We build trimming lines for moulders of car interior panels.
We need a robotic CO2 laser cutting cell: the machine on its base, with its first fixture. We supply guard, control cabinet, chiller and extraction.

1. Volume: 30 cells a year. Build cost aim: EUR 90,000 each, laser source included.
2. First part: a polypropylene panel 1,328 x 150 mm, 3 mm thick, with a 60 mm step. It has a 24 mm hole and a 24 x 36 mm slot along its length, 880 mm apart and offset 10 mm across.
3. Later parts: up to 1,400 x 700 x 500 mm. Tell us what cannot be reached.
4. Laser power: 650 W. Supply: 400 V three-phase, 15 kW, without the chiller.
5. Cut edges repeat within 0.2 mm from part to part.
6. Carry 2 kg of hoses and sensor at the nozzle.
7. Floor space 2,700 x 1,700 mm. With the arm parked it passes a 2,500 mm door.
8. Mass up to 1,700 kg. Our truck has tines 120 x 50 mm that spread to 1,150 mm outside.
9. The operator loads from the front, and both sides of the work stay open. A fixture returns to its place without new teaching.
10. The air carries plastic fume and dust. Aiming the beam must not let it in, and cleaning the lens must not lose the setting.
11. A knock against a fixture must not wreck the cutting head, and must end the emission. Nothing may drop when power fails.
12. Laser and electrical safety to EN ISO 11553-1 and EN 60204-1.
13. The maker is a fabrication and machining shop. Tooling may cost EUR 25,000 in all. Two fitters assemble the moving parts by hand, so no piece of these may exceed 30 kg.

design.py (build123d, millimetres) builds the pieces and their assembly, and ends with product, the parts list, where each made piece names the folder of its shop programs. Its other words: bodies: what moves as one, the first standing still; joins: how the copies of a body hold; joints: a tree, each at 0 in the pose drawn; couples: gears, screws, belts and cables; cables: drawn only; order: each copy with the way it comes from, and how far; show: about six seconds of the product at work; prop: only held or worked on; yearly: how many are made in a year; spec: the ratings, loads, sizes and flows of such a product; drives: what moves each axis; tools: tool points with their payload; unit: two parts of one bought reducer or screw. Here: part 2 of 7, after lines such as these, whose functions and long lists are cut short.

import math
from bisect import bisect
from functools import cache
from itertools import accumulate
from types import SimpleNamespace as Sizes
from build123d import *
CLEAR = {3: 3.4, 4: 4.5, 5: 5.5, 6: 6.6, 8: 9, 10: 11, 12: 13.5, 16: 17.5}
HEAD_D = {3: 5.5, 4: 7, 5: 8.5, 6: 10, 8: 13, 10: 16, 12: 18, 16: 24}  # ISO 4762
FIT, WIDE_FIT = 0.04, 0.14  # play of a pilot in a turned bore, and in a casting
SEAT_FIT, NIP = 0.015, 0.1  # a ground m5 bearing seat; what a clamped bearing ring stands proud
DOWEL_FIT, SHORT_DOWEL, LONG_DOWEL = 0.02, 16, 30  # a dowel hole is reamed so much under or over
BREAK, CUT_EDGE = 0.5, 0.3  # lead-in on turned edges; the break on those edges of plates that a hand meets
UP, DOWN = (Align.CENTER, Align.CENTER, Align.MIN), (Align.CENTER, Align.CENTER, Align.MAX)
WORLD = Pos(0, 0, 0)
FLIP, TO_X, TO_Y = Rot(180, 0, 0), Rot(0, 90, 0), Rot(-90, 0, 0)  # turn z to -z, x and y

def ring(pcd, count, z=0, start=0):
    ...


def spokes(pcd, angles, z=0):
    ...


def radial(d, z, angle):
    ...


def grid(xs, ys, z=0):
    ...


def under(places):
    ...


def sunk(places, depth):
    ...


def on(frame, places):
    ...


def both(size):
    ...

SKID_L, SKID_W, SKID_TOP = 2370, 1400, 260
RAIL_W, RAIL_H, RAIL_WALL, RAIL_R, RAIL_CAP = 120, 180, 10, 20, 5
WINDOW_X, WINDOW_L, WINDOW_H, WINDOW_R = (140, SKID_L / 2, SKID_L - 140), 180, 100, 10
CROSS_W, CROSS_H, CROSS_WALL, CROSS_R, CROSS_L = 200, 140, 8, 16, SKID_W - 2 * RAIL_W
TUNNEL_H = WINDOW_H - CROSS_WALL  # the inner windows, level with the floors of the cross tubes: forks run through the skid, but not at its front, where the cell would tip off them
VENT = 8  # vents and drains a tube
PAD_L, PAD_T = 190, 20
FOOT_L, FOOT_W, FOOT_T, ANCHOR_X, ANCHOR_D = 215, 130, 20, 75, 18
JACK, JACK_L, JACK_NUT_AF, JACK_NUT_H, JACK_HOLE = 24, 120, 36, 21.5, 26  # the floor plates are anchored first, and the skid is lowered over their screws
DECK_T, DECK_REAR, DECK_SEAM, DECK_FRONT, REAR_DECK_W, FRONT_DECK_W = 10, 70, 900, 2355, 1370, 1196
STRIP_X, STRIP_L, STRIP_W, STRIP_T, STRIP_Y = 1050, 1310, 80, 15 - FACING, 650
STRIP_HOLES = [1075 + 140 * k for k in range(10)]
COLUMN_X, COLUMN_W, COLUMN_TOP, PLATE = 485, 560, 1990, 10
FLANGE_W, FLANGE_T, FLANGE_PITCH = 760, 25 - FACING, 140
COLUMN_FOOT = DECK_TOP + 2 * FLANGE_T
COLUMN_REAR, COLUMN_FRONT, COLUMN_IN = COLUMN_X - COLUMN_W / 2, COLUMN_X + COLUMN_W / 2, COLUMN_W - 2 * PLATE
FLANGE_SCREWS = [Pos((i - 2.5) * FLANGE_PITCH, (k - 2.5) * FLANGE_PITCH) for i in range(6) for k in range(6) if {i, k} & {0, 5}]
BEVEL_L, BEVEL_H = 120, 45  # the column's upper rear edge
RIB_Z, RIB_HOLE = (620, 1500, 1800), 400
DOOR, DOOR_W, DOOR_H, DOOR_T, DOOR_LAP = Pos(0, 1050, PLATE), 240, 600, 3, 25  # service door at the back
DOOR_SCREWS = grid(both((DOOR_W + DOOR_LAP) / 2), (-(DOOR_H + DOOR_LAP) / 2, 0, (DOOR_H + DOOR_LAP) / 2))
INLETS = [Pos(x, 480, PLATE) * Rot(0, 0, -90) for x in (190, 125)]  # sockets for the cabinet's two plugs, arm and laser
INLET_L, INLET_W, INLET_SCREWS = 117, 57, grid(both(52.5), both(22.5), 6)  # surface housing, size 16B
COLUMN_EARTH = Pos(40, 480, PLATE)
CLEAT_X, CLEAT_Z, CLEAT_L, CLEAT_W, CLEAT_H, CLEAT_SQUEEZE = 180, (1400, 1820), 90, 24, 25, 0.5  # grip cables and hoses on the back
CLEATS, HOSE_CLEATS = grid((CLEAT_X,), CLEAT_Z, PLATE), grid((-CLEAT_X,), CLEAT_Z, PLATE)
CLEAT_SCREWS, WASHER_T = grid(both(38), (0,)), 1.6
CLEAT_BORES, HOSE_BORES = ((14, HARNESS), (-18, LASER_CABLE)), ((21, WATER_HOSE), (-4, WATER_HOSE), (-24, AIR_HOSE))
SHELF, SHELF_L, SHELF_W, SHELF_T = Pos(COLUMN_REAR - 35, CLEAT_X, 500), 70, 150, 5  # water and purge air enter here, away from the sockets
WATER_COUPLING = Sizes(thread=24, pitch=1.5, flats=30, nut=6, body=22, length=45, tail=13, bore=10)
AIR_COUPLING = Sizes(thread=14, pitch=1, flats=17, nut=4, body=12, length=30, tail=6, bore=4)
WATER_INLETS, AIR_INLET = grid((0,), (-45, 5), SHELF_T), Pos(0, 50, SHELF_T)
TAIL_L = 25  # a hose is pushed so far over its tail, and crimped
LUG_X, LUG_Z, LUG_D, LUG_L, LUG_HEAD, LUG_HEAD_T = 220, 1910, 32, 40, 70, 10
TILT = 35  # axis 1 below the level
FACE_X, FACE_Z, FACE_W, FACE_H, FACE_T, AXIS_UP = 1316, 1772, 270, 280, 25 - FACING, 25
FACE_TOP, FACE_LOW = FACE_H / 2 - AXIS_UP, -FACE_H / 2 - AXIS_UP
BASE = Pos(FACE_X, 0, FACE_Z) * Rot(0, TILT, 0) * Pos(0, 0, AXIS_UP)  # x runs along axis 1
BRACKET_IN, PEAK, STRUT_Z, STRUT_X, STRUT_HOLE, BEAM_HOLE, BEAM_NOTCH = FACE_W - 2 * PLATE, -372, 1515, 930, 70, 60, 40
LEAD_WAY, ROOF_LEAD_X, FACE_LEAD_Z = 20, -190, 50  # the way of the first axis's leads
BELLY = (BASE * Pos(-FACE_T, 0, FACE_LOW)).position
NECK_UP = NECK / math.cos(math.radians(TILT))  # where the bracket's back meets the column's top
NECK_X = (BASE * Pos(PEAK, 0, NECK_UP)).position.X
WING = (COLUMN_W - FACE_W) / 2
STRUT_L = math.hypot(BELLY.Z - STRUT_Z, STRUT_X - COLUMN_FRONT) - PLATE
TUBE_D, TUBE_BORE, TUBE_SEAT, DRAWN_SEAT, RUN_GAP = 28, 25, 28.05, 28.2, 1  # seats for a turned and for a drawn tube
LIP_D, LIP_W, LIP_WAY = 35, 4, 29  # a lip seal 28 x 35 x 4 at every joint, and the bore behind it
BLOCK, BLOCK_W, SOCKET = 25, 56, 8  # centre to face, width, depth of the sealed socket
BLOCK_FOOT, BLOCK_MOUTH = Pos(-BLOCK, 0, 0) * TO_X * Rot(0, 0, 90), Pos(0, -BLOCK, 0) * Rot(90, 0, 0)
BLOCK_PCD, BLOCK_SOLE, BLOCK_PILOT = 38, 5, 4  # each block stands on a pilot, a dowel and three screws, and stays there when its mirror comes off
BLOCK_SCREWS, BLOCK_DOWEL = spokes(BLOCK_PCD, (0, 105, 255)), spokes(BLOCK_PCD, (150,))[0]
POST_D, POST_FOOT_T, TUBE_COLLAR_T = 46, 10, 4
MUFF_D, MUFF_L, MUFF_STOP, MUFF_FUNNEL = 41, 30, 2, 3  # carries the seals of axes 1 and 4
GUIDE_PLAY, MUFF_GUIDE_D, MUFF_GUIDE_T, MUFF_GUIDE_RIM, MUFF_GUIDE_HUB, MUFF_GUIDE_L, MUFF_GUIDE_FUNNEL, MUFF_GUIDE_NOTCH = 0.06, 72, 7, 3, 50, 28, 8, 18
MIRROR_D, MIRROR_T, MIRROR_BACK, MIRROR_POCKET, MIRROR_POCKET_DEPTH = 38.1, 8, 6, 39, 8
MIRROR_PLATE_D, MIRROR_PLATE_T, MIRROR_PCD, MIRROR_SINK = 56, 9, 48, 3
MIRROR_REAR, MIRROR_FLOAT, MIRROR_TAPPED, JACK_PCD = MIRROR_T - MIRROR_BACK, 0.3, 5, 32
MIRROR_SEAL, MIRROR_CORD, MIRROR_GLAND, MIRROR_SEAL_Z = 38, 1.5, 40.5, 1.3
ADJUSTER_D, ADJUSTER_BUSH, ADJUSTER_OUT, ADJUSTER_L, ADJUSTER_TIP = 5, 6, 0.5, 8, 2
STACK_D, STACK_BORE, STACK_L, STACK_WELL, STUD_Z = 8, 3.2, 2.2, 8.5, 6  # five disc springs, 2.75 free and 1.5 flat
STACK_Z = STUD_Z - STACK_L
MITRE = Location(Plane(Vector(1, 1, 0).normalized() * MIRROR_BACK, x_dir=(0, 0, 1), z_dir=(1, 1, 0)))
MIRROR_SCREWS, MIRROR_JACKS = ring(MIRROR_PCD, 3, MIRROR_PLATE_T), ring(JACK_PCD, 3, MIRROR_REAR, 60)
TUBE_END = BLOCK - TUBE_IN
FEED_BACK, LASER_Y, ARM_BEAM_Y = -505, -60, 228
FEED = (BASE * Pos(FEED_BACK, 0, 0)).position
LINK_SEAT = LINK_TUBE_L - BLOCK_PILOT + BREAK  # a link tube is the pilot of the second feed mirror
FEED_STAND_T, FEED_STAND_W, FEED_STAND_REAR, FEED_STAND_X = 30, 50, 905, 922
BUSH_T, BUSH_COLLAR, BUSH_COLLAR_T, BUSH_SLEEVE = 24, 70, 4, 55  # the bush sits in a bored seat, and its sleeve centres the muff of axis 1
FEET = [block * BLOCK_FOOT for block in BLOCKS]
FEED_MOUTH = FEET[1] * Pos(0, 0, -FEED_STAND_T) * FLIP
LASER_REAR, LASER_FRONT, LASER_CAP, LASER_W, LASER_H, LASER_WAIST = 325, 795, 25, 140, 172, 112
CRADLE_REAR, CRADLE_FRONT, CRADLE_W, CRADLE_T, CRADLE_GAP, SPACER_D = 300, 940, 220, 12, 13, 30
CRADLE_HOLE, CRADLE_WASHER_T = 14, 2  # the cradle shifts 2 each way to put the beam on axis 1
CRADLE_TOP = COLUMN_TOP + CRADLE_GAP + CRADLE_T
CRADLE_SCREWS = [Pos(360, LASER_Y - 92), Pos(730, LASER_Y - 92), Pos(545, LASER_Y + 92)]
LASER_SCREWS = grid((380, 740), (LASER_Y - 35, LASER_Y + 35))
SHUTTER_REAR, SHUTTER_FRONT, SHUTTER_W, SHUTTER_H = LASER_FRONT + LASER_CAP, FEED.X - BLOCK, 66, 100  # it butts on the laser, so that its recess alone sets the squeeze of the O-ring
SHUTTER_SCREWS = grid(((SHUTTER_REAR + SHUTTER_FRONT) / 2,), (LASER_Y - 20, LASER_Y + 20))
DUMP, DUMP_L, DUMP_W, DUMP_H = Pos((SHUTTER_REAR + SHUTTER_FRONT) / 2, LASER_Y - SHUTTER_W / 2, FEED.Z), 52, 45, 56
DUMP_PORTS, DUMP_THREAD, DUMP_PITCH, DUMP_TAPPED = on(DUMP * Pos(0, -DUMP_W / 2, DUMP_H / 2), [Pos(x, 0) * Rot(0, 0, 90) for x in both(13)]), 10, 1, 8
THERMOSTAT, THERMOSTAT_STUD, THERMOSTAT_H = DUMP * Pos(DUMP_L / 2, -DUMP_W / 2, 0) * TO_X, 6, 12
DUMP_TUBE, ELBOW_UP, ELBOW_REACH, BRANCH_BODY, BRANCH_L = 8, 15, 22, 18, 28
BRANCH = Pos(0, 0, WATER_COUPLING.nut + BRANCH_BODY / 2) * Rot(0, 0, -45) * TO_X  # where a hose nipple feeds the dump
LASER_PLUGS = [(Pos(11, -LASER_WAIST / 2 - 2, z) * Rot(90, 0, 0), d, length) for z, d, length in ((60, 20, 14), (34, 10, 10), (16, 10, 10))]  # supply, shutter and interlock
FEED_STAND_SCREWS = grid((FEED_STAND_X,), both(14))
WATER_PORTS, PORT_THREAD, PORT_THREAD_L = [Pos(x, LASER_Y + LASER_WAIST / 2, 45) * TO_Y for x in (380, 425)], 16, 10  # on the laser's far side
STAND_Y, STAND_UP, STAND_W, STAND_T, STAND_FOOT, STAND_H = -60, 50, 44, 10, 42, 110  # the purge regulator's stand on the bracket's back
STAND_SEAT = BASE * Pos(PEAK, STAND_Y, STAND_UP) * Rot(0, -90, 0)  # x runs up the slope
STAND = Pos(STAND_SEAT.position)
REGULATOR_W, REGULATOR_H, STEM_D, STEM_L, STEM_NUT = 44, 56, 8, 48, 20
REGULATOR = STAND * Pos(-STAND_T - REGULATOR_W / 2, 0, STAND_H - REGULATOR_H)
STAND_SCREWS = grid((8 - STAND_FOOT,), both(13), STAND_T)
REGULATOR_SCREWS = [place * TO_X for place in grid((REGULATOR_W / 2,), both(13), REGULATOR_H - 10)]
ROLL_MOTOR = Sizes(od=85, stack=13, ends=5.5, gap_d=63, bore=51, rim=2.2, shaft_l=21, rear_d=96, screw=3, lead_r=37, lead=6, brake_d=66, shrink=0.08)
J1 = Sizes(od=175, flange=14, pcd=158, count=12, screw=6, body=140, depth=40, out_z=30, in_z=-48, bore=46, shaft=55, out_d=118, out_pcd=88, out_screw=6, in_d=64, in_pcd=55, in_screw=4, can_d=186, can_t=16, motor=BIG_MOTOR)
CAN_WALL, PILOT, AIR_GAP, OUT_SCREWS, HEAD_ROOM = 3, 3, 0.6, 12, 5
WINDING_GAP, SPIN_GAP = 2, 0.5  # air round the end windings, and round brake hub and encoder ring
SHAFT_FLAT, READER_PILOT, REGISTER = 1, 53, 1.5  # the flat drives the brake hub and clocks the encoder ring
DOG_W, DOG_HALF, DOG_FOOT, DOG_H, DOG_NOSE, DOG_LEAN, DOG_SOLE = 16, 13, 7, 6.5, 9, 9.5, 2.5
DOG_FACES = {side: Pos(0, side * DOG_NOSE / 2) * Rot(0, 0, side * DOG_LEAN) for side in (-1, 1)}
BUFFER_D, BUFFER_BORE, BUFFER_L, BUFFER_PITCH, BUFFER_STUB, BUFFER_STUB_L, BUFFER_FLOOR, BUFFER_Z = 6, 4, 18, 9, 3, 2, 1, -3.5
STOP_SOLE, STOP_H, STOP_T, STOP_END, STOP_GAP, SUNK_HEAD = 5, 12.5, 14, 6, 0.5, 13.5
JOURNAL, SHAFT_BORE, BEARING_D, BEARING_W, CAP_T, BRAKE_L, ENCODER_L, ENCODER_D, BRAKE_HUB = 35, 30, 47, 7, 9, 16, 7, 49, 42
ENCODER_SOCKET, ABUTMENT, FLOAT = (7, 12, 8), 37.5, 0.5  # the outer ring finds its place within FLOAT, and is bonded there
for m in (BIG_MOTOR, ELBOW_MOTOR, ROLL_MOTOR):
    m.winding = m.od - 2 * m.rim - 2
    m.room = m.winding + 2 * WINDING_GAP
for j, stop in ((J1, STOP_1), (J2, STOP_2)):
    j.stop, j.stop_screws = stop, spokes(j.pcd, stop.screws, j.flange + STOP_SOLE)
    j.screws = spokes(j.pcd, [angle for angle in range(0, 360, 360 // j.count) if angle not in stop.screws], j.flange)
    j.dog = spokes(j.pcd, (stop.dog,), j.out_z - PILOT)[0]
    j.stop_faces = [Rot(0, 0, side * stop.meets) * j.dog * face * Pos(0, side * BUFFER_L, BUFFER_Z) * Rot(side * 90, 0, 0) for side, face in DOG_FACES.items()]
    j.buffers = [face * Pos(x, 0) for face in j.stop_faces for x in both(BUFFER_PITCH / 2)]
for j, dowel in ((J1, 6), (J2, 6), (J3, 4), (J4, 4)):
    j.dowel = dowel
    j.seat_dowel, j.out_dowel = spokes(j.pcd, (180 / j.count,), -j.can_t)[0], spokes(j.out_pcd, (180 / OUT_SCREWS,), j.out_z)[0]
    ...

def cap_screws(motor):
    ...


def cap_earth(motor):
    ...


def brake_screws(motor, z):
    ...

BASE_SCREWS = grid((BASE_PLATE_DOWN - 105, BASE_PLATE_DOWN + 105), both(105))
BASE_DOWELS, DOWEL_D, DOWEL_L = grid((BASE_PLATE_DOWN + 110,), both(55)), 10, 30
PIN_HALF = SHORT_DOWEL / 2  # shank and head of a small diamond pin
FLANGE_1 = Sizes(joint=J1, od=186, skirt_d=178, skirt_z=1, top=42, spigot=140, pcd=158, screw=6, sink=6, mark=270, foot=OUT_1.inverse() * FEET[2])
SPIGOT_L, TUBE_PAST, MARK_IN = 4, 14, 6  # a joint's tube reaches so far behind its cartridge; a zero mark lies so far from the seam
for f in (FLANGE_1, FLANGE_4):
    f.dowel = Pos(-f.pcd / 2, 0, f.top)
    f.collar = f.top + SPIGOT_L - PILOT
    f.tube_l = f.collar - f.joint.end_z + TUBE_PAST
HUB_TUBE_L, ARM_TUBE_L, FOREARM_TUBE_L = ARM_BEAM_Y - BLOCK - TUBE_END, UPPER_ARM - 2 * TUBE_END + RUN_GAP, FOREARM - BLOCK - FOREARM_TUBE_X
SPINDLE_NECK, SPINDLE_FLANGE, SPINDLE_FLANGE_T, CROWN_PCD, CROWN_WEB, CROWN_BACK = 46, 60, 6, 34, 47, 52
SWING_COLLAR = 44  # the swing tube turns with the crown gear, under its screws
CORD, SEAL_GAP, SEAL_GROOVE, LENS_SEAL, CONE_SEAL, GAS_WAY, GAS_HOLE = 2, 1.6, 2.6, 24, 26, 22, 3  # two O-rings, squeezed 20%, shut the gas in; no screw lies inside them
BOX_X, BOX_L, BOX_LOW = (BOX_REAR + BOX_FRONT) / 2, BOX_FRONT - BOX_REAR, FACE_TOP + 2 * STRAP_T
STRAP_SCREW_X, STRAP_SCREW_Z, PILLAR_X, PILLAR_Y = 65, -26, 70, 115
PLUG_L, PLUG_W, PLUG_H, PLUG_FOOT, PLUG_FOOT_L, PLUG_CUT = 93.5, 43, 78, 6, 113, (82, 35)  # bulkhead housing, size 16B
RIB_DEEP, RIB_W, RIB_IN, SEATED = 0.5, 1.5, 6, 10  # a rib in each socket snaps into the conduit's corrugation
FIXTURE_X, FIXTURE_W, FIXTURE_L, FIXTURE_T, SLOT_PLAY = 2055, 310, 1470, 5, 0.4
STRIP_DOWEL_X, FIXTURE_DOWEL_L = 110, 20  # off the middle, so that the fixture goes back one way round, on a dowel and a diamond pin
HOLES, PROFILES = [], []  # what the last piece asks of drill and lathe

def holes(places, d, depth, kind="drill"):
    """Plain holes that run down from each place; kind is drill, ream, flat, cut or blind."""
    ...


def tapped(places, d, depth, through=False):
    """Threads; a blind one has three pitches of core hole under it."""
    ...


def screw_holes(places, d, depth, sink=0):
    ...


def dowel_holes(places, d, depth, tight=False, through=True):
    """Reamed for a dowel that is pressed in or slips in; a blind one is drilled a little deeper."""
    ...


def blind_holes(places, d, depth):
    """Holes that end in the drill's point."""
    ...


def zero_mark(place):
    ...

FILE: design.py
def conduit_ribs(mouths, conduit):
    """A rib a little way into the bore that runs down from each mouth."""
    rib = round_piece([(conduit + 2, 0), (conduit + 1, 0), (conduit - 2 * RIB_DEEP, -RIB_W / 2), (conduit - 2 * RIB_DEEP, -RIB_W), (conduit + 2, -RIB_W)])
    with Locations(*sunk(mouths, RIB_IN)):
        add(rib)


def half_section(points, lead_in=0.0):
    """The sketch of a round piece from (diameter, z); square outside corners get the lead-in."""
    points = [Vector(d / 2, z) for d, z in points]
    points = [p for p, q in zip(points, points[1:] + points[:1]) if (p - q).length > 1e-6]
    turn = sum(p.cross(q).Z for p, q in zip(points, points[1:] + points[:1]))
    outline = []
    for before, p, after in zip(points[-1:] + points, points, points[1:] + points[:1]):
        a, b = p - before, after - p
        if lead_in and p.X > 0 and a.cross(b).Z * turn > 0 and abs(a.dot(b)) < 1e-6 and min(a.length, b.length) >= 3 * lead_in:
            outline += [p - a.normalized() * lead_in, p + b.normalized() * lead_in]
        else:
            outline.append(p)
    PROFILES.append([(p.X, p.Y) for p in outline])
    return Plane.XZ * Face(Wire.make_polygon(outline))


def forearm_section(x, half_w, half_h, fullness, draft=1.5):
    """The forearm's outline at x; fullness 2 is an ellipse, 6 nearly square. Both halves lean in from the parting."""
    edges = []
    for high in (half_h, -half_h):
        lean = math.tan(math.radians(draft)) * half_h
        turns = [k * math.pi / 400 for k in range(401)]
        rise = [abs(math.sin(t)) ** (2 / fullness) if 0 < k < 400 else 0 for k, t in enumerate(turns)]
        fine = [Vector(x, (half_w - lean * r) * math.copysign(abs(math.cos(t)) ** (2 / fullness), math.cos(t)), high * r) for t, r in zip(turns, rise)]
        run = [0, *accumulate((b - a).length for a, b in zip(fine, fine[1:]))]
        spots = [(bisect(run, s := run[-1] * k / 16) - 1, s) for k in range(1, 16)]
        points = [fine[0], *(fine[i] + (fine[i + 1] - fine[i]) * ((s - run[i]) / (run[i + 1] - run[i])) for i, s in spots), fine[-1]]
        ways = [Vector(0, -lean, way * high).normalized() * (run[-1] / 16) for way in (1, -1)]
        edges.append(Edge.make_spline(points, ways, parameters=list(range(17)), scale=False))
    return Wire(edges)


def lofted(rows, count=32):
    """A smooth solid through rows, by even sections on curves that never overshoot them."""
    rates = [[(v - u) / (b[0] - a[0]) for u, v in zip(a, b)] for a, b in zip(rows, rows[1:])]
    slopes = [rates[0], *([2 * p * q / (p + q) if p * q > 0 else 0 for p, q in zip(a, b)] for a, b in zip(rates, rates[1:])), rates[-1]]
    wires = []
    for i in range(count):
        x = rows[0][0] + (rows[-1][0] - rows[0][0]) * i / (count - 1)
        k = min(bisect([row[0] for row in rows], x), len(rows) - 1) - 1
        h = rows[k + 1][0] - rows[k][0]
        t = (x - rows[k][0]) / h
        wires.append(forearm_section(*((1 + 2 * t) * (1 - t) ** 2 * a + t * (1 - t) ** 2 * h * p + t * t * (3 - 2 * t) * b + t * t * (t - 1) * h * q
                               for a, b, p, q in zip(rows[k], rows[k + 1], slopes[k], slopes[k + 1]))))
    return Solid.make_loft(wires)


def plate(length, width, thickness, radius=0):
    with BuildPart() as piece:
        Box(length, width, thickness, align=UP)
        if radius:
            fillet(piece.edges().filter_by(Axis.Z), radius)
    return piece.part


def cut_edges(piece):
    """The outline of a plate, on both of its faces."""
    return [edge for face in piece.faces().filter_by(Plane.XY) for edge in face.outer_wire().edges()]


def dressed_plate(length, width, thickness, radius=0):
    with BuildPart() as piece:
        add(plate(length, width, thickness, radius))
        chamfer(cut_edges(piece), CUT_EDGE)
    return piece.part


def round_piece(points, lead_in=0.0):
    with BuildPart() as piece:
        revolve(half_section(points, lead_in), Axis.Z)
    return piece.part


def bush(outside, inside, low, high, lead_in=0.0):
    return round_piece([(inside, low), (outside, low), (outside, high), (inside, high)], lead_in)


# ================================================================ skid
def box_tube(width, height, wall, radius, length):
    with BuildPart() as tube:
        with BuildSketch(Plane.YZ):
            RectangleRounded(width, height, radius)
            RectangleRounded(width - 2 * wall, height - 2 * wall, radius - wall, mode=Mode.SUBTRACT)
        extrude(amount=length)
    return tube.part


def make_side_rail(tunnels):
    with BuildPart() as rail:
        with Locations((RAIL_CAP, 0, 0)):
            add(box_tube(RAIL_W, RAIL_H, RAIL_WALL, RAIL_R, SKID_L - 2 * RAIL_CAP))
        with BuildSketch(Plane.XZ.offset(RAIL_W / 2)):
            with Locations(*[(x, 0) for x in WINDOW_X]):
                RectangleRounded(WINDOW_L, WINDOW_H, WINDOW_R)
        extrude(amount=RAIL_WALL + 1, both=True, mode=Mode.SUBTRACT)
        with BuildSketch(Plane.XZ.offset(-RAIL_W / 2)):
            with Locations(*[(x, (WINDOW_H - TUNNEL_H) / 2) for x in tunnels]):
                RectangleRounded(WINDOW_L, TUNNEL_H, WINDOW_R)
        extrude(amount=RAIL_WALL + 1, both=True, mode=Mode.SUBTRACT)
        holes(under(grid(WINDOW_X[::2], (0,), -RAIL_H / 2)), JACK_HOLE, RAIL_WALL)
    return rail.part


def make_cross_tube(length):
    with BuildPart() as tube:
        add(box_tube(CROSS_W, CROSS_H, CROSS_WALL, CROSS_R, length))
        holes(under([Pos(length / 2, 0, -CROSS_H / 2)]), VENT, CROSS_WALL)
    return tube.part


def make_rail_cap():
    return plate(RAIL_H, RAIL_W, RAIL_CAP, RAIL_R)


def make_foot_pad():
    with BuildPart() as pad:
        add(plate(PAD_L, RAIL_W, PAD_T, 4))
        holes([Pos(0, 0, PAD_T)], JACK_HOLE, PAD_T, "cut")
    return pad.part


def make_floor_plate():
    with BuildPart() as foot:
        add(plate(FOOT_L, FOOT_W, FOOT_T, 4))
        with Locations((-ANCHOR_X, 0), (ANCHOR_X, 0)):
            Hole(ANCHOR_D / 2)
        tapped([Pos(0, 0, FOOT_T)], JACK, FOOT_T, through=True)
    return foot.part


def make_rear_deck():
    return dressed_plate(DECK_SEAM - DECK_REAR, REAR_DECK_W, DECK_T, 3)


def make_front_deck():
    return dressed_plate(DECK_FRONT - DECK_SEAM - 3, FRONT_DECK_W, DECK_T, 3)


def make_fixture_strip():
    with BuildPart() as strip:
        add(plate(STRIP_L, STRIP_W, STRIP_T, 2))
        tapped([Pos(x - STRIP_X - STRIP_L / 2, 0, STRIP_T) for x in STRIP_HOLES], 10, STRIP_T, through=True)
        dowel_holes([Pos(FIXTURE_X + STRIP_DOWEL_X - STRIP_X - STRIP_L / 2, 0, STRIP_T)], DOWEL_D, STRIP_T, tight=True)
    return strip.part


def make_column_pad():
    with BuildPart() as pad:
        add(plate(FLANGE_W, FLANGE_W, FLANGE_T, 4))
        with BuildSketch():
            RectangleRounded(COLUMN_IN - 40, COLUMN_IN - 40, 30)
        extrude(amount=FLANGE_T, mode=Mode.SUBTRACT)
        tapped(sunk(FLANGE_SCREWS, -FLANGE_T), 16, FLANGE_T, through=True)
    return pad.part


# ================================================================ column
def make_column_flange():
    with BuildPart() as flange:
        add(plate(FLANGE_W, FLANGE_W, FLANGE_T, 4))
        with BuildSketch():
            RectangleRounded(COLUMN_IN - 40, COLUMN_IN - 40, 30)
        extrude(amount=FLANGE_T, mode=Mode.SUBTRACT)
        screw_holes(sunk(FLANGE_SCREWS, -FLANGE_T), 16, FLANGE_T)
    return flange.part


def make_column_side():
    with BuildPart() as side:
        with BuildSketch():
            Polygon((COLUMN_REAR, COLUMN_FOOT), (COLUMN_FRONT, COLUMN_FOOT), (COLUMN_FRONT, COLUMN_TOP), (COLUMN_REAR + BEVEL_L, COLUMN_TOP), (COLUMN_REAR, COLUMN_TOP - BEVEL_H), align=None)
            with Locations(*[(COLUMN_X + x, LUG_Z) for x in both(LUG_X)]):
                Circle(LUG_D / 2 - 3.8, mode=Mode.SUBTRACT)
        extrude(amount=PLATE)
        chamfer(cut_edges(side), CUT_EDGE)
    return side.part


def make_column_front():
    return plate(COLUMN_IN, COLUMN_TOP - PLATE - COLUMN_FOOT, PLATE)


def make_column_back():
    with BuildPart() as back:
        with BuildSketch():
            with Locations((0, COLUMN_FOOT)):
                Rectangle(COLUMN_IN, COLUMN_TOP - BEVEL_H - 8 - COLUMN_FOOT, align=(Align.CENTER, Align.MIN))
            with Locations(DOOR * Pos(0, 0, -PLATE)):
                RectangleRounded(DOOR_W, DOOR_H, 40, mode=Mode.SUBTRACT)
        extrude(amount=PLATE)
        chamfer(cut_edges(back), CUT_EDGE)
        tapped(on(DOOR, DOOR_SCREWS), 6, PLATE, through=True)
        tapped([inlet * screw for inlet in INLETS for screw in sunk(INLET_SCREWS, PLUG_FOOT)] + [COLUMN_EARTH], 4, PLATE, through=True)
        tapped([cleat * screw for cleat in CLEATS + HOSE_CLEATS for screw in CLEAT_SCREWS], 6, PLATE, through=True)
    return back.part


def make_service_door():
    with BuildPart() as door:
        add(plate(DOOR_W + 2 * DOOR_LAP, DOOR_H + 2 * DOOR_LAP, DOOR_T, 10))
        with Locations(*DOOR_SCREWS):
            Hole(CLEAR[6] / 2)
    return door.part


def make_coupling_shelf():
    with BuildPart() as shelf:
        add(plate(SHELF_L, SHELF_W, SHELF_T, 2))
        holes(WATER_INLETS, WATER_COUPLING.thread + 0.5, SHELF_T)
        holes([AIR_INLET], AIR_COUPLING.thread + 0.5, SHELF_T)
    return shelf.part


def make_hose_coupling(c):
    top, thread_end = c.nut + TAIL_L, -SHELF_T - 2 * c.nut
    with BuildPart() as coupling:
        add(round_piece([(c.bore, -c.length), (c.body, -c.length), (c.body, thread_end), (c.thread, thread_end), (c.thread, 0), (c.tail, 0), (c.tail, top), (c.bore, top)]))
        add(hexagon(c.flats, c.bore + 1, c.nut))
    return coupling.part


def make_hose_nipple():
    c = WATER_COUPLING
    seat, top = c.nut + BRANCH_BODY, c.nut + BRANCH_BODY + TAIL_L
    with BuildPart() as nipple:
        add(round_piece([(0, -PORT_THREAD_L), (PORT_THREAD, -PORT_THREAD_L), (PORT_THREAD, 0), (c.body - 2, 0), (c.body - 2, seat), (c.tail, seat), (c.tail, top), (0, top)]))
        add(hexagon(c.body, c.bore, c.nut))
        with Locations(BRANCH):
            Cylinder(DUMP_TUBE / 2 + 3, BRANCH_L, align=UP)
        holes([Pos(0, 0, top)], c.bore, top + PORT_THREAD_L)
        holes([BRANCH * Pos(0, 0, BRANCH_L)], DUMP_TUBE + 0.1, BRANCH_L)
    return nipple.part


def make_cable_cleat(bores=CLEAT_BORES):
    with BuildPart() as cleat:  # one half
        add(plate(CLEAT_L, CLEAT_W, CLEAT_H, 4))
        for x, d in bores:
            with Locations(Pos(x, 0, CLEAT_H) * TO_Y):
                Cylinder((d - CLEAT_SQUEEZE) / 2, CLEAT_W, mode=Mode.SUBTRACT)
        screw_holes(sunk(CLEAT_SCREWS, -CLEAT_H), 6, CLEAT_H)
    return cleat.part


def make_column_rib():
    with BuildPart() as rib:
        with BuildSketch():
            Rectangle(COLUMN_IN, COLUMN_IN)
            RectangleRounded(RIB_HOLE, RIB_HOLE, 60, mode=Mode.SUBTRACT)
        extrude(amount=PLATE)
    return rib.part


def make_column_top():
    with BuildPart() as top:
        with BuildSketch():
            with Locations((COLUMN_REAR + BEVEL_L, 0)):
                Rectangle(COLUMN_W - BEVEL_L, COLUMN_IN, align=(Align.MIN, Align.CENTER))
            with Locations((COLUMN_FRONT, 0)):
                Rectangle(NECK_X - COLUMN_FRONT - PLATE, BRACKET_IN, align=(Align.MIN, Align.CENTER))
        extrude(amount=PLATE)
        chamfer(cut_edges(top), CUT_EDGE)
        tapped(sunk(CRADLE_SCREWS, -PLATE), 10, PLATE, through=True)
    return top.part


def make_column_bevel():
    return dressed_plate(round(math.hypot(BEVEL_L, BEVEL_H)) - 8, COLUMN_IN, PLATE)


def make_lifting_lug():
    return round_piece([(0, -PLATE), (LUG_D - 8, -PLATE), (LUG_D - 8, 0), (LUG_D, 0), (LUG_D, LUG_L - 6), (LUG_D + 12, LUG_L), (LUG_HEAD, LUG_L), (LUG_HEAD, LUG_L + LUG_HEAD_T), (0, LUG_L + LUG_HEAD_T)], 1)


def side_view(x, z):
    point = (BASE * Pos(x, 0, z)).position
    return point.X, point.Z


def make_bracket_cheek():
    with BuildPart() as cheek:
        with BuildSketch():
            Polygon((COLUMN_FRONT, STRUT_Z), (STRUT_X, BELLY.Z), (BELLY.X, BELLY.Z), side_view(-FACE_T, FACE_TOP), side_view(PEAK, FACE_TOP), (NECK_X, COLUMN_TOP), (COLUMN_FRONT, COLUMN_TOP), align=None)
        extrude(amount=PLATE)
        chamfer(cut_edges(cheek), CUT_EDGE)
        tapped([Pos(*side_view(BOX_X + x, BOX_LOW + STRAP_SCREW_Z), PLATE) for x in both(STRAP_SCREW_X)], 6, PLATE, through=True)
    return cheek.part


def make_bracket_face():
    with BuildPart() as face:
        with Locations((AXIS_UP, 0, 0)):
            Box(FACE_H, FACE_W, FACE_T, align=DOWN)
        Hole(BEAM_HOLE / 2)
        holes([Pos(-FACE_LEAD_Z, 0)], LEAD_WAY, FACE_T)
        tapped(BASE_SCREWS, 12, FACE_T, through=True)
        dowel_holes(BASE_DOWELS, DOWEL_D, FACE_T, tight=True)
    return face.part


def make_bracket_strut():
    with BuildPart() as strut:
        add(plate(round(STRUT_L), BRACKET_IN, PLATE))
        Hole(STRUT_HOLE / 2)
    return strut.part


def make_bracket_belly():
    return plate(round(BELLY.X - STRUT_X) - 1, BRACKET_IN, PLATE)


def make_bracket_roof():
    with BuildPart() as roof:
        add(dressed_plate(-PEAK - FACE_T, BRACKET_IN, PLATE))
        with Locations((ROOF_LEAD_X - (PEAK - FACE_T) / 2, 0)):
            Hole(LEAD_WAY / 2)
    return roof.part


def make_bracket_back():
    with BuildPart() as back:
        with BuildSketch():
            with Locations((-FACE_TOP + PLATE, 0)):
                Rectangle(FACE_TOP - PLATE - round(NECK_UP), BRACKET_IN, align=(Align.MIN, Align.CENTER))
            with Locations((BEAM_NOTCH / 2, 0)):
                SlotCenterToCenter(BEAM_NOTCH, BEAM_NOTCH, mode=Mode.SUBTRACT)  # lets the beam through
        extrude(amount=PLATE)
        tapped(on((BASE * Pos(PEAK, 0, 0) * TO_X).inverse() * STAND_SEAT, sunk(STAND_SCREWS, STAND_T)), 5, PLATE, through=True)
    return back.part


def make_wing_plate():
    return plate(round(WING * math.sqrt(2)) - 2 * PLATE, round(COLUMN_TOP - BELLY.Z, 1) - 2 * PLATE, PLATE)


def make_wing_end():
    with BuildPart() as end:
        with BuildSketch():
            Polygon((0, 0), (WING, 0), (0, WING), align=None)
        extrude(amount=PLATE)
    return end.part


# ================================================================ laser and beam path
def make_laser_cradle():
    with BuildPart() as cradle:
        with Locations(((CRADLE_REAR + CRADLE_FRONT) / 2, LASER_Y)):
            add(plate(CRADLE_FRONT - CRADLE_REAR, CRADLE_W, CRADLE_T, 8))
        holes(sunk(CRADLE_SCREWS, -CRADLE_T), CRADLE_HOLE, CRADLE_T)
        screw_holes(sunk(LASER_SCREWS + SHUTTER_SCREWS + FEED_STAND_SCREWS, -CRADLE_T), 8, CRADLE_T)
    return cradle.part


def make_cradle_spacer():
    return bush(SPACER_D, CLEAR[10], 0, CRADLE_GAP, BREAK)  # shimmed when the beam is aligned


def laser_section(grow=0):
    half, waist = LASER_W / 2 + grow, LASER_WAIST / 2 + grow
    right = [(waist, 0), (waist, 76), (waist + 4, 76), (waist + 4, 88), (half, 112), (half, LASER_H - 10), (half - 14, LASER_H + grow)]
    return Plane.YZ * Face(Wire.make_polygon([*right, *[(-y, z) for y, z in reversed(right)]]))


def make_laser():
    with BuildPart() as laser:  # a source of the full 650 W is about twice as long as this one
        extrude(Pos(LASER_REAR, LASER_Y) * laser_section(), LASER_FRONT - LASER_REAR, dir=(1, 0, 0))
        holes(under(LASER_SCREWS), 8, 16)
        with Locations(Pos(LASER_FRONT - 60, LASER_Y - LASER_WAIST / 2, 40) * Rot(90, 0, 0)):
            add(hexagon(24, 8, 8))  # drain plug
        holes(WATER_PORTS, PORT_THREAD, PORT_THREAD_L + 3)
    return laser.part


def make_laser_end():
    with BuildPart() as end:
        extrude(laser_section(2), LASER_CAP, dir=(1, 0, 0))
        chamfer(end.faces().sort_by(Axis.X)[-1].edges(), 6)
        with Locations(Pos(LASER_CAP - 3, 0, LASER_H - 34) * TO_X):  # status panel and its lamp
            add(plate(36, 76, 3, 4), mode=Mode.SUBTRACT)
            Cylinder(4, 3, align=UP)
        for place, d, length in LASER_PLUGS:
            with Locations(place * Pos(0, 0, -6)):
                Cylinder(d / 2, length + 6, align=UP)
        holes([Pos(LASER_CAP, 0, FEED.Z - CRADLE_TOP) * TO_X], TUBE_BORE, LASER_CAP - 5)
    return end.part


def make_shutter():
    low = Pos(0, 0, -CRADLE_TOP)
    with BuildPart() as shutter:
        with Locations(((SHUTTER_REAR + SHUTTER_FRONT) / 2, LASER_Y)):
            Box(SHUTTER_FRONT - SHUTTER_REAR, SHUTTER_W, SHUTTER_H, align=UP)
        chamfer(shutter.edges().filter_by(Axis.X).group_by(Axis.Z)[-1], 4)
        with Locations(low * DUMP * Rot(90, 0, 0)):
            add(plate(DUMP_L, DUMP_H, DUMP_W, 4))
        mouth = low * FEET[0] * Pos(0, 0, BLOCK_PILOT - BREAK)
        with Locations(mouth):
            Cylinder(TUBE_D / 2, BLOCK_PILOT, align=DOWN)  # pilot of the first feed mirror
        holes([mouth], TUBE_BORE, SHUTTER_FRONT - SHUTTER_REAR + BLOCK_PILOT)
        holes([Pos(SHUTTER_REAR, LASER_Y, FEED.Z - CRADLE_TOP) * Rot(0, -90, 0)], CONE_SEAL + 2 * CORD, SEAL_GAP)
        block_seat(low * FEET[0], tight=False)  # its dowel is glued, so that no press bears on it
        holes(under(SHUTTER_SCREWS), 8, 16)
        holes(on(low, DUMP_PORTS), DUMP_THREAD, DUMP_TAPPED + 2)
        holes([low * THERMOSTAT], 4, THERMOSTAT_STUD + 2)
    return shutter.part


def make_dump_elbow():
    body = DUMP_TUBE + 6
    with BuildPart() as elbow:  # swivels on its thread
        Cylinder(DUMP_THREAD / 2, DUMP_TAPPED, align=DOWN)
        add(hexagon(body, 6, 5))
        Cylinder(body / 2 - 1, ELBOW_UP, align=UP)
        with Locations(Pos(-body / 2, 0, ELBOW_UP) * TO_X):
            add(bush(body, 0, 0, ELBOW_REACH + body / 2, 1))
        holes([Pos(ELBOW_REACH, 0, ELBOW_UP) * TO_X], DUMP_TUBE + 0.1, ELBOW_REACH + 3)
        holes([Pos(0, 0, ELBOW_UP)], 6, ELBOW_UP + DUMP_TAPPED)
    return elbow.part


def make_thermostat():
    with BuildPart() as thermostat:
        add(round_piece([(0, -THERMOSTAT_STUD), (4, -THERMOSTAT_STUD), (4, 0), (15, 0), (15, THERMOSTAT_H), (0, THERMOSTAT_H)], BREAK))
        add(hexagon(17, 4, 3))
    return thermostat.part


def make_regulator_stand():
    foot = STAND.inverse() * STAND_SEAT
    toe = [(p.X, p.Z) for p in ((foot * Pos(-STAND_FOOT, 0, z)).position for z in (STAND_T, 0))]
    with BuildPart() as stand:
        with BuildSketch(Plane.XZ):
            Polygon((0, 0), (0, STAND_H), (-STAND_T, STAND_H), (-STAND_T, STAND_T * math.tan(math.radians(TILT / 2))), *toe, align=None)
        extrude(amount=STAND_W / 2, both=True)
        screw_holes(on(foot, STAND_SCREWS), 5, STAND_T)
        screw_holes(on(STAND.inverse() * REGULATOR, sunk(REGULATOR_SCREWS, -STAND_T)), 5, STAND_T)
    return stand.part


def make_regulator():
    with BuildPart() as regulator:  # keeps the beam path a little above the room's pressure
        add(plate(REGULATOR_W, REGULATOR_W, REGULATOR_H, 3))
        with Locations((0, 0, REGULATOR_H)):
            add(round_piece([(0, 0), (STEM_D, 0), (STEM_D, 12), (STEM_NUT, 12), (STEM_NUT, 16), (STEM_D, 16), (STEM_D, STEM_L), (0, STEM_L)], BREAK))
        holes(REGULATOR_SCREWS, 5, 10)
    return regulator.part


def make_beam_tube(length):
    return bush(TUBE_D, TUBE_BORE, 0, length)


def collared_tube(length):
    """Turned in one chucking with the collar that squares it; the nose leads into a lip seal."""
    return round_piece([(TUBE_BORE, 0), (POST_D - FIT, 0), (POST_D - FIT, -TUBE_COLLAR_T), (TUBE_D, -TUBE_COLLAR_T), (TUBE_D, 2 - length), (TUBE_D - 1, -length), (TUBE_BORE, -length)], BREAK)


def make_joint_tube(f):
    return collared_tube(f.tube_l)


def make_hub_tube():
    with BuildPart() as tube:  # its collar is clamped under the mirror block
        add(collared_tube(HUB_TUBE_L))
        screw_holes(BLOCK_SCREWS, 4, TUBE_COLLAR_T)
        holes([BLOCK_DOWEL], CLEAR[4], TUBE_COLLAR_T)
    return tube.part


def make_swing_tube():
    with BuildPart() as tube:
        add(collared_tube(SWING_COLLAR + TUBE_COLLAR_T - TUBE_END))
        screw_holes(ring(CROWN_PCD, 6), 3, TUBE_COLLAR_T)
    return tube.part


def make_lip_seal():
    return round_piece([(LIP_D, -LIP_W), (LIP_D, 0), (TUBE_D + 2, 0), (TUBE_D - 0.6, 1 - LIP_W), (TUBE_D + 1, BREAK - LIP_W), (LIP_D - 3.5, -1.5), (LIP_D - 2.5, -1.5), (LIP_D - 2.5, -LIP_W)])

def make_seal_muff():
    seat = -SOCKET - MUFF_STOP
    return round_piece([(LIP_D + 3, MUFF_FUNNEL), (MUFF_D - 1.5, MUFF_FUNNEL), (MUFF_D - GUIDE_PLAY, MUFF_FUNNEL - 2), (MUFF_D - GUIDE_PLAY, -MUFF_L), (DRAWN_SEAT, -MUFF_L), (DRAWN_SEAT, seat), (TUBE_BORE, seat), (TUBE_BORE, -SOCKET),
                        (LIP_WAY, -SOCKET), (LIP_WAY, -LIP_W), (LIP_D, -LIP_W), (LIP_D, 0)], 0.3)


def make_muff_guide():
    pilot = ROLL_MOTOR.brake_d + FIT
    with BuildPart() as guide:  # pilots on the encoder, under the brake's screws
        revolve(half_section([(pilot, MUFF_GUIDE_RIM), (MUFF_GUIDE_D, MUFF_GUIDE_RIM), (MUFF_GUIDE_D, -MUFF_GUIDE_T), (MUFF_GUIDE_HUB, -MUFF_GUIDE_T), (MUFF_GUIDE_HUB, -MUFF_GUIDE_L), (MUFF_GUIDE_HUB - 1, -MUFF_GUIDE_L),
                              (MUFF_D, MUFF_GUIDE_FUNNEL - MUFF_GUIDE_L), (MUFF_D, -1), (MUFF_GUIDE_HUB + 1, -1), (MUFF_GUIDE_HUB + 1, 0), (pilot, 0)], 0.3), Axis.Z)
        extrude(Pos(0, 0, -MUFF_GUIDE_T) * muff_guide_notch(), MUFF_GUIDE_T + MUFF_GUIDE_RIM, mode=Mode.SUBTRACT)
        screw_holes(brake_screws(ROLL_MOTOR, -MUFF_GUIDE_T), 3, MUFF_GUIDE_T)
    return guide.part


def muff_guide_notch():
    """Room for the encoder's socket and the motor's lead."""
    with BuildSketch() as notch:
        with Locations((MUFF_GUIDE_HUB / 2 + 0.1, 0)):
            RectangleRounded(MUFF_GUIDE_NOTCH, MUFF_GUIDE_NOTCH + 2, 3.5, align=(Align.MIN, Align.CENTER))
    return notch.sketch.face()


def make_tube_bush():
    return round_piece([(DRAWN_SEAT, -BUSH_T), (BEAM_HOLE - GUIDE_PLAY, -BUSH_T), (BEAM_HOLE - GUIDE_PLAY, 0), (BUSH_COLLAR, 0), (BUSH_COLLAR, BUSH_COLLAR_T),
                        (MUFF_GUIDE_HUB, BUSH_COLLAR_T), (MUFF_GUIDE_HUB, BUSH_SLEEVE), (MUFF_D, BUSH_SLEEVE), (MUFF_D, BUSH_COLLAR_T), (DRAWN_SEAT, BUSH_COLLAR_T)], BREAK)


def pilot_bore(mouth, d, depth):
    with Locations(mouth):
        Cylinder(d / 2, depth, align=DOWN, mode=Mode.SUBTRACT)
        Cone(d / 2, d / 2 + BREAK, BREAK, align=DOWN, mode=Mode.SUBTRACT)


def sealed_socket(mouth, depth):
    pilot_bore(mouth, LIP_D, LIP_W)
    with Locations(mouth):
        Cylinder(LIP_WAY / 2, SOCKET, align=DOWN, mode=Mode.SUBTRACT)
        Cylinder(TUBE_BORE / 2, depth, align=DOWN, mode=Mode.SUBTRACT)


def block_seat(foot, tight=True):
    """Threads and dowel hole in the face that a mirror block stands on."""
    tapped(on(foot, BLOCK_SCREWS), 4, 12.5)
    dowel_holes([foot * BLOCK_DOWEL], 4, SHORT_DOWEL - BLOCK_SOLE, tight, through=False)


def block_foot(foot, depth):
    """Pilot, beam way, dowel hole and sunk screws of a mirror block; its mirror plate covers the screws."""
    pilot_bore(foot * FLIP, TUBE_SEAT, BLOCK_PILOT)
    with Locations(foot):
        Cylinder(TUBE_BORE / 2, depth, align=UP, mode=Mode.SUBTRACT)
    with Locations(*on(foot, sunk(BLOCK_SCREWS, -BLOCK_SOLE))):
        Cylinder((HEAD_D[4] + 1) / 2, BLOCK_W, align=UP, mode=Mode.SUBTRACT)
    screw_holes(on(foot, under(BLOCK_SCREWS)), 4, BLOCK_SOLE)
    dowel_holes([foot * BLOCK_DOWEL * FLIP], 4, BLOCK_SOLE + 1, through=False)


def make_mirror_post(f):
    j, low, top = f.joint, f.top + SPIGOT_L, f.foot.position.Z
    foot_d, pilot, tip = j.out_pcd + 2 * j.out_screw + 4, low - PILOT + BREAK, top + BLOCK_PILOT - BREAK
    with BuildPart() as post:  # stands under the joint's output screws, on their dowel
        revolve(half_section([(TUBE_BORE, pilot), (POST_D - FIT, pilot), (POST_D - FIT, low), (foot_d, low), (foot_d, low + POST_FOOT_T), (POST_D, low + POST_FOOT_T),
                              (POST_D, top), (TUBE_D, top), (TUBE_D, tip), (TUBE_BORE, tip)], 0.3), Axis.Z)
        screw_holes(under(ring(j.out_pcd, OUT_SCREWS, low)), j.out_screw, POST_FOOT_T)
        dowel_holes([j.out_dowel * Pos(0, 0, low - j.out_z) * FLIP], j.dowel, POST_FOOT_T)
        block_seat(f.foot)
    return post.part


def feed_stand_outline():
    rear, front, half = FEED_BACK + BLOCK, FEED_BACK + BLOCK + FEED_STAND_T, BLOCK_W / 2
    x, z = side_view(front, half)
    toe = x - (z - CRADLE_TOP) * math.tan(math.radians(TILT))
    with BuildSketch(Plane.XZ) as outline:
        Polygon((FEED_STAND_REAR, CRADLE_TOP), (toe, CRADLE_TOP), (x, z), side_view(rear, half), side_view(rear, -half - 6), align=None)
    return outline.sketch.face()


def make_feed_stand():
    with BuildPart() as stand:  # holds the second feed mirror on axis 1
        extrude(feed_stand_outline(), FEED_STAND_W / 2, both=True)
        sealed_socket(FEED_MOUTH, FEED_STAND_T)
        pilot_bore(FEET[1], TUBE_SEAT, LINK_SEAT)
        block_seat(FEET[1])
        tapped(under(sunk(FEED_STAND_SCREWS, -CRADLE_TOP)), 8, 16)
    return stand.part


def mirror_seat(mitre):
    with Locations(mitre):
        Box(4 * BLOCK_W, 4 * BLOCK_W, 2 * BLOCK_W, align=UP, mode=Mode.SUBTRACT)
        Cylinder(MIRROR_POCKET / 2, MIRROR_POCKET_DEPTH, align=DOWN, mode=Mode.SUBTRACT)
    tapped(on(mitre, ring(MIRROR_PCD, 3)), 3, 7)


def make_mirror_block():
    with BuildPart() as block:
        Box(2 * BLOCK, 2 * BLOCK, BLOCK_W)
        mirror_seat(MITRE)
        block_foot(BLOCK_FOOT, BLOCK)
        sealed_socket(BLOCK_MOUTH, BLOCK)
    return block.part


def stud_holes(mitre, top):
    """The well for a mirror's disc springs, and the hole for the screw that draws on them."""
    holes([mitre * Pos(0, 0, top)], STACK_WELL, top - STACK_Z, "flat")
    screw_holes([mitre * Pos(0, 0, STACK_Z)], 3, STACK_Z - MIRROR_REAR)


def make_mirror_plate():
    floor = MIRROR_REAR + MIRROR_FLOAT
    with BuildPart() as holder:  # the mirror is aimed through it, with the path shut
        revolve(half_section([(0, floor), (MIRROR_GLAND, floor), (MIRROR_GLAND, 0), (MIRROR_PLATE_D, 0), (MIRROR_PLATE_D, MIRROR_PLATE_T), (0, MIRROR_PLATE_T)], 0.3), Axis.Z)
        screw_holes(MIRROR_SCREWS, 3, MIRROR_PLATE_T, MIRROR_SINK)
        dowel_holes(sunk(MIRROR_JACKS, MIRROR_REAR - MIRROR_PLATE_T), ADJUSTER_D, MIRROR_PLATE_T - floor)
        stud_holes(WORLD, MIRROR_PLATE_T)
    return holder.part


def make_mirror():
    floor = MIRROR_REAR - MIRROR_TAPPED
    return round_piece([(0, -MIRROR_BACK), (MIRROR_D, -MIRROR_BACK), (MIRROR_D, MIRROR_REAR), (3, MIRROR_REAR), (3, floor), (0, floor)], 0.3)


def make_fine_adjuster():
    top = ADJUSTER_OUT + ADJUSTER_BUSH
    with BuildPart() as adjuster:  # a screw with a flat tip, in its bronze bush
        revolve(half_section([(0, 0), (ADJUSTER_TIP, 0), (3, ADJUSTER_OUT), (ADJUSTER_D, ADJUSTER_OUT), (ADJUSTER_D, top), (3, top), (3, ADJUSTER_L), (0, ADJUSTER_L)], 0.2), Axis.Z)
        with BuildSketch(Plane.XY.offset(ADJUSTER_L)):
            RegularPolygon(0.75, 6, major_radius=False)
        extrude(amount=-2, mode=Mode.SUBTRACT)
    return adjuster.part


# ================================================================ joint cartridges
def make_reducer_housing(j):
    top = j.out_z - PILOT - 1
    with BuildPart() as housing:
        revolve(half_section([(j.shaft + 0.9, -j.depth), (j.body - FIT, -j.depth), (j.body - FIT, 0), (j.od, 0), (j.od, j.flange), (j.body, j.flange), (j.body, top),
                              (j.out_d + 0.2, top), (j.out_d + 0.2, 2), (j.shaft + 0.9, 2)], BREAK), Axis.Z)
        screw_holes(ring(j.pcd, j.count, j.flange), j.screw, j.flange)
        dowel_holes([j.seat_dowel * Pos(0, 0, j.can_t + j.flange)], j.dowel, j.flange)
    return housing.part


def make_reducer_output(j):
    with BuildPart() as output:
        revolve(half_section([(j.shaft + 0.9, 2.1), (j.out_d, 2.1), (j.out_d, j.out_z), (j.shaft + 0.9, j.out_z)], BREAK), Axis.Z)
        holes(ring(j.out_pcd, OUT_SCREWS, j.out_z), j.out_screw, 2 * j.out_screw)
        dowel_holes([j.out_dowel], j.dowel, PIN_HALF + 1, through=False)
    return output.part


def make_reducer_input(j):
    with BuildPart() as shaft:
        revolve(half_section([(j.bore, j.in_z), (j.in_d, j.in_z), (j.in_d, -j.depth - 0.2), (j.shaft + 0.7, -j.depth - 0.2), (j.shaft + 0.7, j.out_z + 1), (j.bore, j.out_z + 1)], BREAK), Axis.Z)
        holes(under(ring(j.in_pcd, 6, j.in_z)), j.in_screw, 5)
    return shaft.part


def make_stator(m):
    outer, inner = m.winding, m.gap_d + 2.6
    return round_piece([(m.gap_d, 0), (inner, 0), (inner, -m.ends), (outer, -m.ends), (outer, 0), (m.od, 0), (m.od, m.stack),
                        (outer, m.stack), (outer, m.stack + m.ends), (inner, m.stack + m.ends), (inner, m.stack), (m.gap_d, m.stack)], BREAK)


def make_rotor(m):
    return bush(m.gap_d - 2 * AIR_GAP, m.bore, -2, m.stack + 2)


def make_motor_can(j):
    m, low = j.motor, -j.depth - 1
    step = [(j.pilot - WIDE_FIT, low - 6), (m.rear_d, low - 6)] if m.rear_d < j.pilot else []
    with BuildPart() as can:  # shrunk on the stator at 130 C, and still tight when both are 60 K warm
        revolve(half_section([(j.body, 0), (j.can_d, 0), (j.can_d, -j.can_t), (j.pilot - WIDE_FIT, -j.can_t), *step, (min(m.rear_d, j.pilot - WIDE_FIT), j.cap_z),
                              (m.room, j.cap_z), (m.room, j.stack_z), (m.od - m.shrink, j.stack_z), (m.od - m.shrink, low), (j.body, low)], BREAK), Axis.Z)
        screw_holes(ring(j.pcd, j.count), j.screw, j.can_t)
        tapped(on(Pos(0, 0, j.cap_z + CAP_T), cap_screws(m)), m.screw, 8.5)
        dowel_holes([j.seat_dowel * Pos(0, 0, j.can_t)], j.dowel, j.can_t)
        if j is J1:
            zero_mark(radial(j.can_d, -MARK_IN, FLANGE_1.mark))
    return can.part


def shaft_flat(low, high, play=0.0):
    """What the flat takes off the journal, and so what a hub has in its bore."""
    with BuildPart() as segment:
        with Locations((0, 0, low)):
            Cylinder(JOURNAL / 2 + BREAK, high - low, align=UP)
        split(bisect_by=Plane.YZ.offset(JOURNAL / 2 - SHAFT_FLAT + play))
    return segment.part


def make_rotor_shaft(j):
    m, collar = j.motor, max(j.in_d + 6, j.motor.bore + 4)
    with BuildPart() as shaft:
        revolve(half_section([(SHAFT_BORE, j.in_z), (j.in_d + FIT, j.in_z), (j.in_d + FIT, j.in_z + PILOT), (collar, j.in_z + PILOT), (collar, j.in_z - 2), (m.bore - FIT, j.in_z - 2),
                              (m.bore - FIT, j.in_z - m.shaft_l), (ABUTMENT, j.in_z - m.shaft_l), (ABUTMENT, j.cap_z), (JOURNAL + SEAT_FIT, j.cap_z), (JOURNAL + SEAT_FIT, j.cap_z - BEARING_W + 1), (JOURNAL - FIT, j.cap_z - BEARING_W),
                              (JOURNAL - FIT, j.end_z), (SHAFT_BORE, j.end_z)], BREAK), Axis.Z)
        add(shaft_flat(j.end_z, j.cap_z - CAP_T), mode=Mode.SUBTRACT)
        screw_holes(ring(j.in_pcd, 6, j.in_z), j.in_screw, m.shaft_l)
    return shaft.part


def make_rear_cap(m):
    with BuildPart() as cap:  # one bore centres both bearing and brake
        revolve(half_section([(BEARING_D + FIT, 0), (m.room - 4, 0), (m.room - 4, REGISTER), (m.room - FIT, REGISTER), (m.room - FIT, 0), (m.rear_d - 0.2, 0), (m.rear_d - 0.2, -CAP_T),
                              (BEARING_D + FIT, -CAP_T)], BREAK), Axis.Z)
        screw_holes(cap_screws(m), m.screw, CAP_T)
        tapped(brake_screws(m, -CAP_T), 3, CAP_T, through=True)
        holes(under([Pos(m.lead_r, 0, -CAP_T)]), m.lead + 1, CAP_T + REGISTER)
        tapped([cap_earth(m)], 4, CAP_T + REGISTER, through=True)
    return cap.part


def make_bearing_ring(bore, outside, width, outer):
    middle = (bore + outside) / 2
    return bush(outside, middle + 0.1, 0, width, 0.3) if outer else bush(middle - 0.1, bore, 0, width, 0.3)


def make_brake_body(m):
    disc, bore, spigot, collar = m.brake_d - 15, BRAKE_HUB + 2 * SPIN_GAP, CAP_T - BEARING_W - FLOAT, ENCODER_D + 2 * SPIN_GAP
    with BuildPart() as body:
        revolve(half_section([(bore, spigot), (BEARING_D, spigot), (BEARING_D, 0), (m.brake_d, 0), (m.brake_d, -BRAKE_L), (READER_PILOT, -BRAKE_L), (READER_PILOT, -BRAKE_L - REGISTER),
                              (collar, -BRAKE_L - REGISTER), (collar, -BRAKE_L), (bore, -BRAKE_L), (bore, -5.1), (disc + 1, -5.1), (disc + 1, -1.9), (bore, -1.9)], 0.3), Axis.Z)
        screw_holes(brake_screws(m, -BRAKE_L), 3, BRAKE_L)
    return body.part


def make_brake_disc(m):
    disc = m.brake_d - 15
    with BuildPart() as hub:
        revolve(half_section([(JOURNAL, CAP_T - BEARING_W), (ABUTMENT, CAP_T - BEARING_W), (ABUTMENT, -1), (BRAKE_HUB, -1), (BRAKE_HUB, -2), (disc, -2), (disc, -5), (BRAKE_HUB, -5), (BRAKE_HUB, 1 - BRAKE_L), (JOURNAL, 1 - BRAKE_L)]), Axis.Z)
        add(shaft_flat(1 - BRAKE_L, -1, FIT))
    return hub.part


def make_encoder_reader(m):
    with BuildPart() as reader:
        revolve(half_section([(READER_PILOT + FIT, 0), (m.brake_d, 0), (m.brake_d, -ENCODER_L), (ENCODER_D + 2 * SPIN_GAP, -ENCODER_L),
                              (ENCODER_D + 2 * SPIN_GAP, -REGISTER - BREAK), (READER_PILOT + FIT, -REGISTER - BREAK)]), Axis.Z)
        screw_holes(brake_screws(m, -ENCODER_L), 3, ENCODER_L, sink=3)
        with Locations((m.brake_d / 2 - ENCODER_SOCKET[0] / 2 - 0.6, 0, -ENCODER_L)):
            Box(*ENCODER_SOCKET, align=DOWN)  # keyed socket
    return reader.part


def make_encoder_ring():
    with BuildPart() as scale:
        add(bush(ENCODER_D, JOURNAL, -ENCODER_L, -1))
        add(shaft_flat(-ENCODER_L, -1, FIT))
    return scale.part


def stop_outline(j):
    """The sole of a stop block: a piece of a ring, on the reducer's flange."""
    first, last = j.stop.screws[0] - STOP_END, j.stop.screws[-1] + STOP_END
    with BuildSketch() as outline:
        Circle(j.od / 2)
        Circle(j.body / 2 + STOP_GAP, mode=Mode.SUBTRACT)
        Polygon((0, 0), *[(p.position.X, p.position.Y) for p in spokes(2 * j.od, (first, (first + last) / 2, last))], align=None, mode=Mode.INTERSECT)
    return outline.sketch.face()


def stop_lugs(j):
    """The outlines of what stands on that sole: one lug between both faces on axis 1, a lug behind each on axis 2."""
    corner = lambda face, x, back: (face * Pos(x, 0, -back)).position
    if j is J1:
        lugs = [[corner(face, x, 0) for face, xs in zip(j.stop_faces, ((-10, 10), (10, -10))) for x in xs]]
    else:
        lugs = [[corner(face, x, back) for x, back in ((-12, 0), (12, 0), (12, STOP_T), (-12, STOP_T))] for face in j.stop_faces]
    return [Wire.make_polygon([(p.X, p.Y) for p in lug]) for lug in lugs]


def make_stop_block(j):
    low = Pos(0, 0, -j.flange)
    with BuildPart() as block:
        extrude(stop_outline(j), STOP_SOLE, dir=(0, 0, 1))
        for lug in stop_lugs(j):
            extrude(Face(lug) & stop_outline(j), STOP_H, dir=(0, 0, 1))
        screw_holes(on(low, j.stop_screws), 6, STOP_SOLE)
        with Locations(*on(low, j.stop_screws)):
            Cone(0, SUNK_HEAD / 2, SUNK_HEAD / 2, align=DOWN, mode=Mode.SUBTRACT)
        blind_holes(on(low, j.buffers), BUFFER_STUB + 0.05, BUFFER_STUB_L + 0.3)
    return block.part


def make_stop_buffer():
    return round_piece([(0, -BUFFER_STUB_L), (BUFFER_STUB, -BUFFER_STUB_L), (BUFFER_STUB, 0), (BUFFER_D, 0), (BUFFER_D, BUFFER_L), (BUFFER_BORE, BUFFER_L), (BUFFER_BORE, BUFFER_FLOOR), (0, BUFFER_FLOOR)])


def dog_foot(play=0.0):
    with BuildSketch() as foot:
        SlotCenterToCenter(2 * DOG_HALF, DOG_W - play, rotation=90)
    return foot.sketch.face()


def dog_nose():
    corners = [(DOG_FACES[side] * Pos(x, 0)).position for side, x in ((-1, -10), (-1, 10), (1, 10), (1, -10))]
    return Wire.make_polygon(corners)
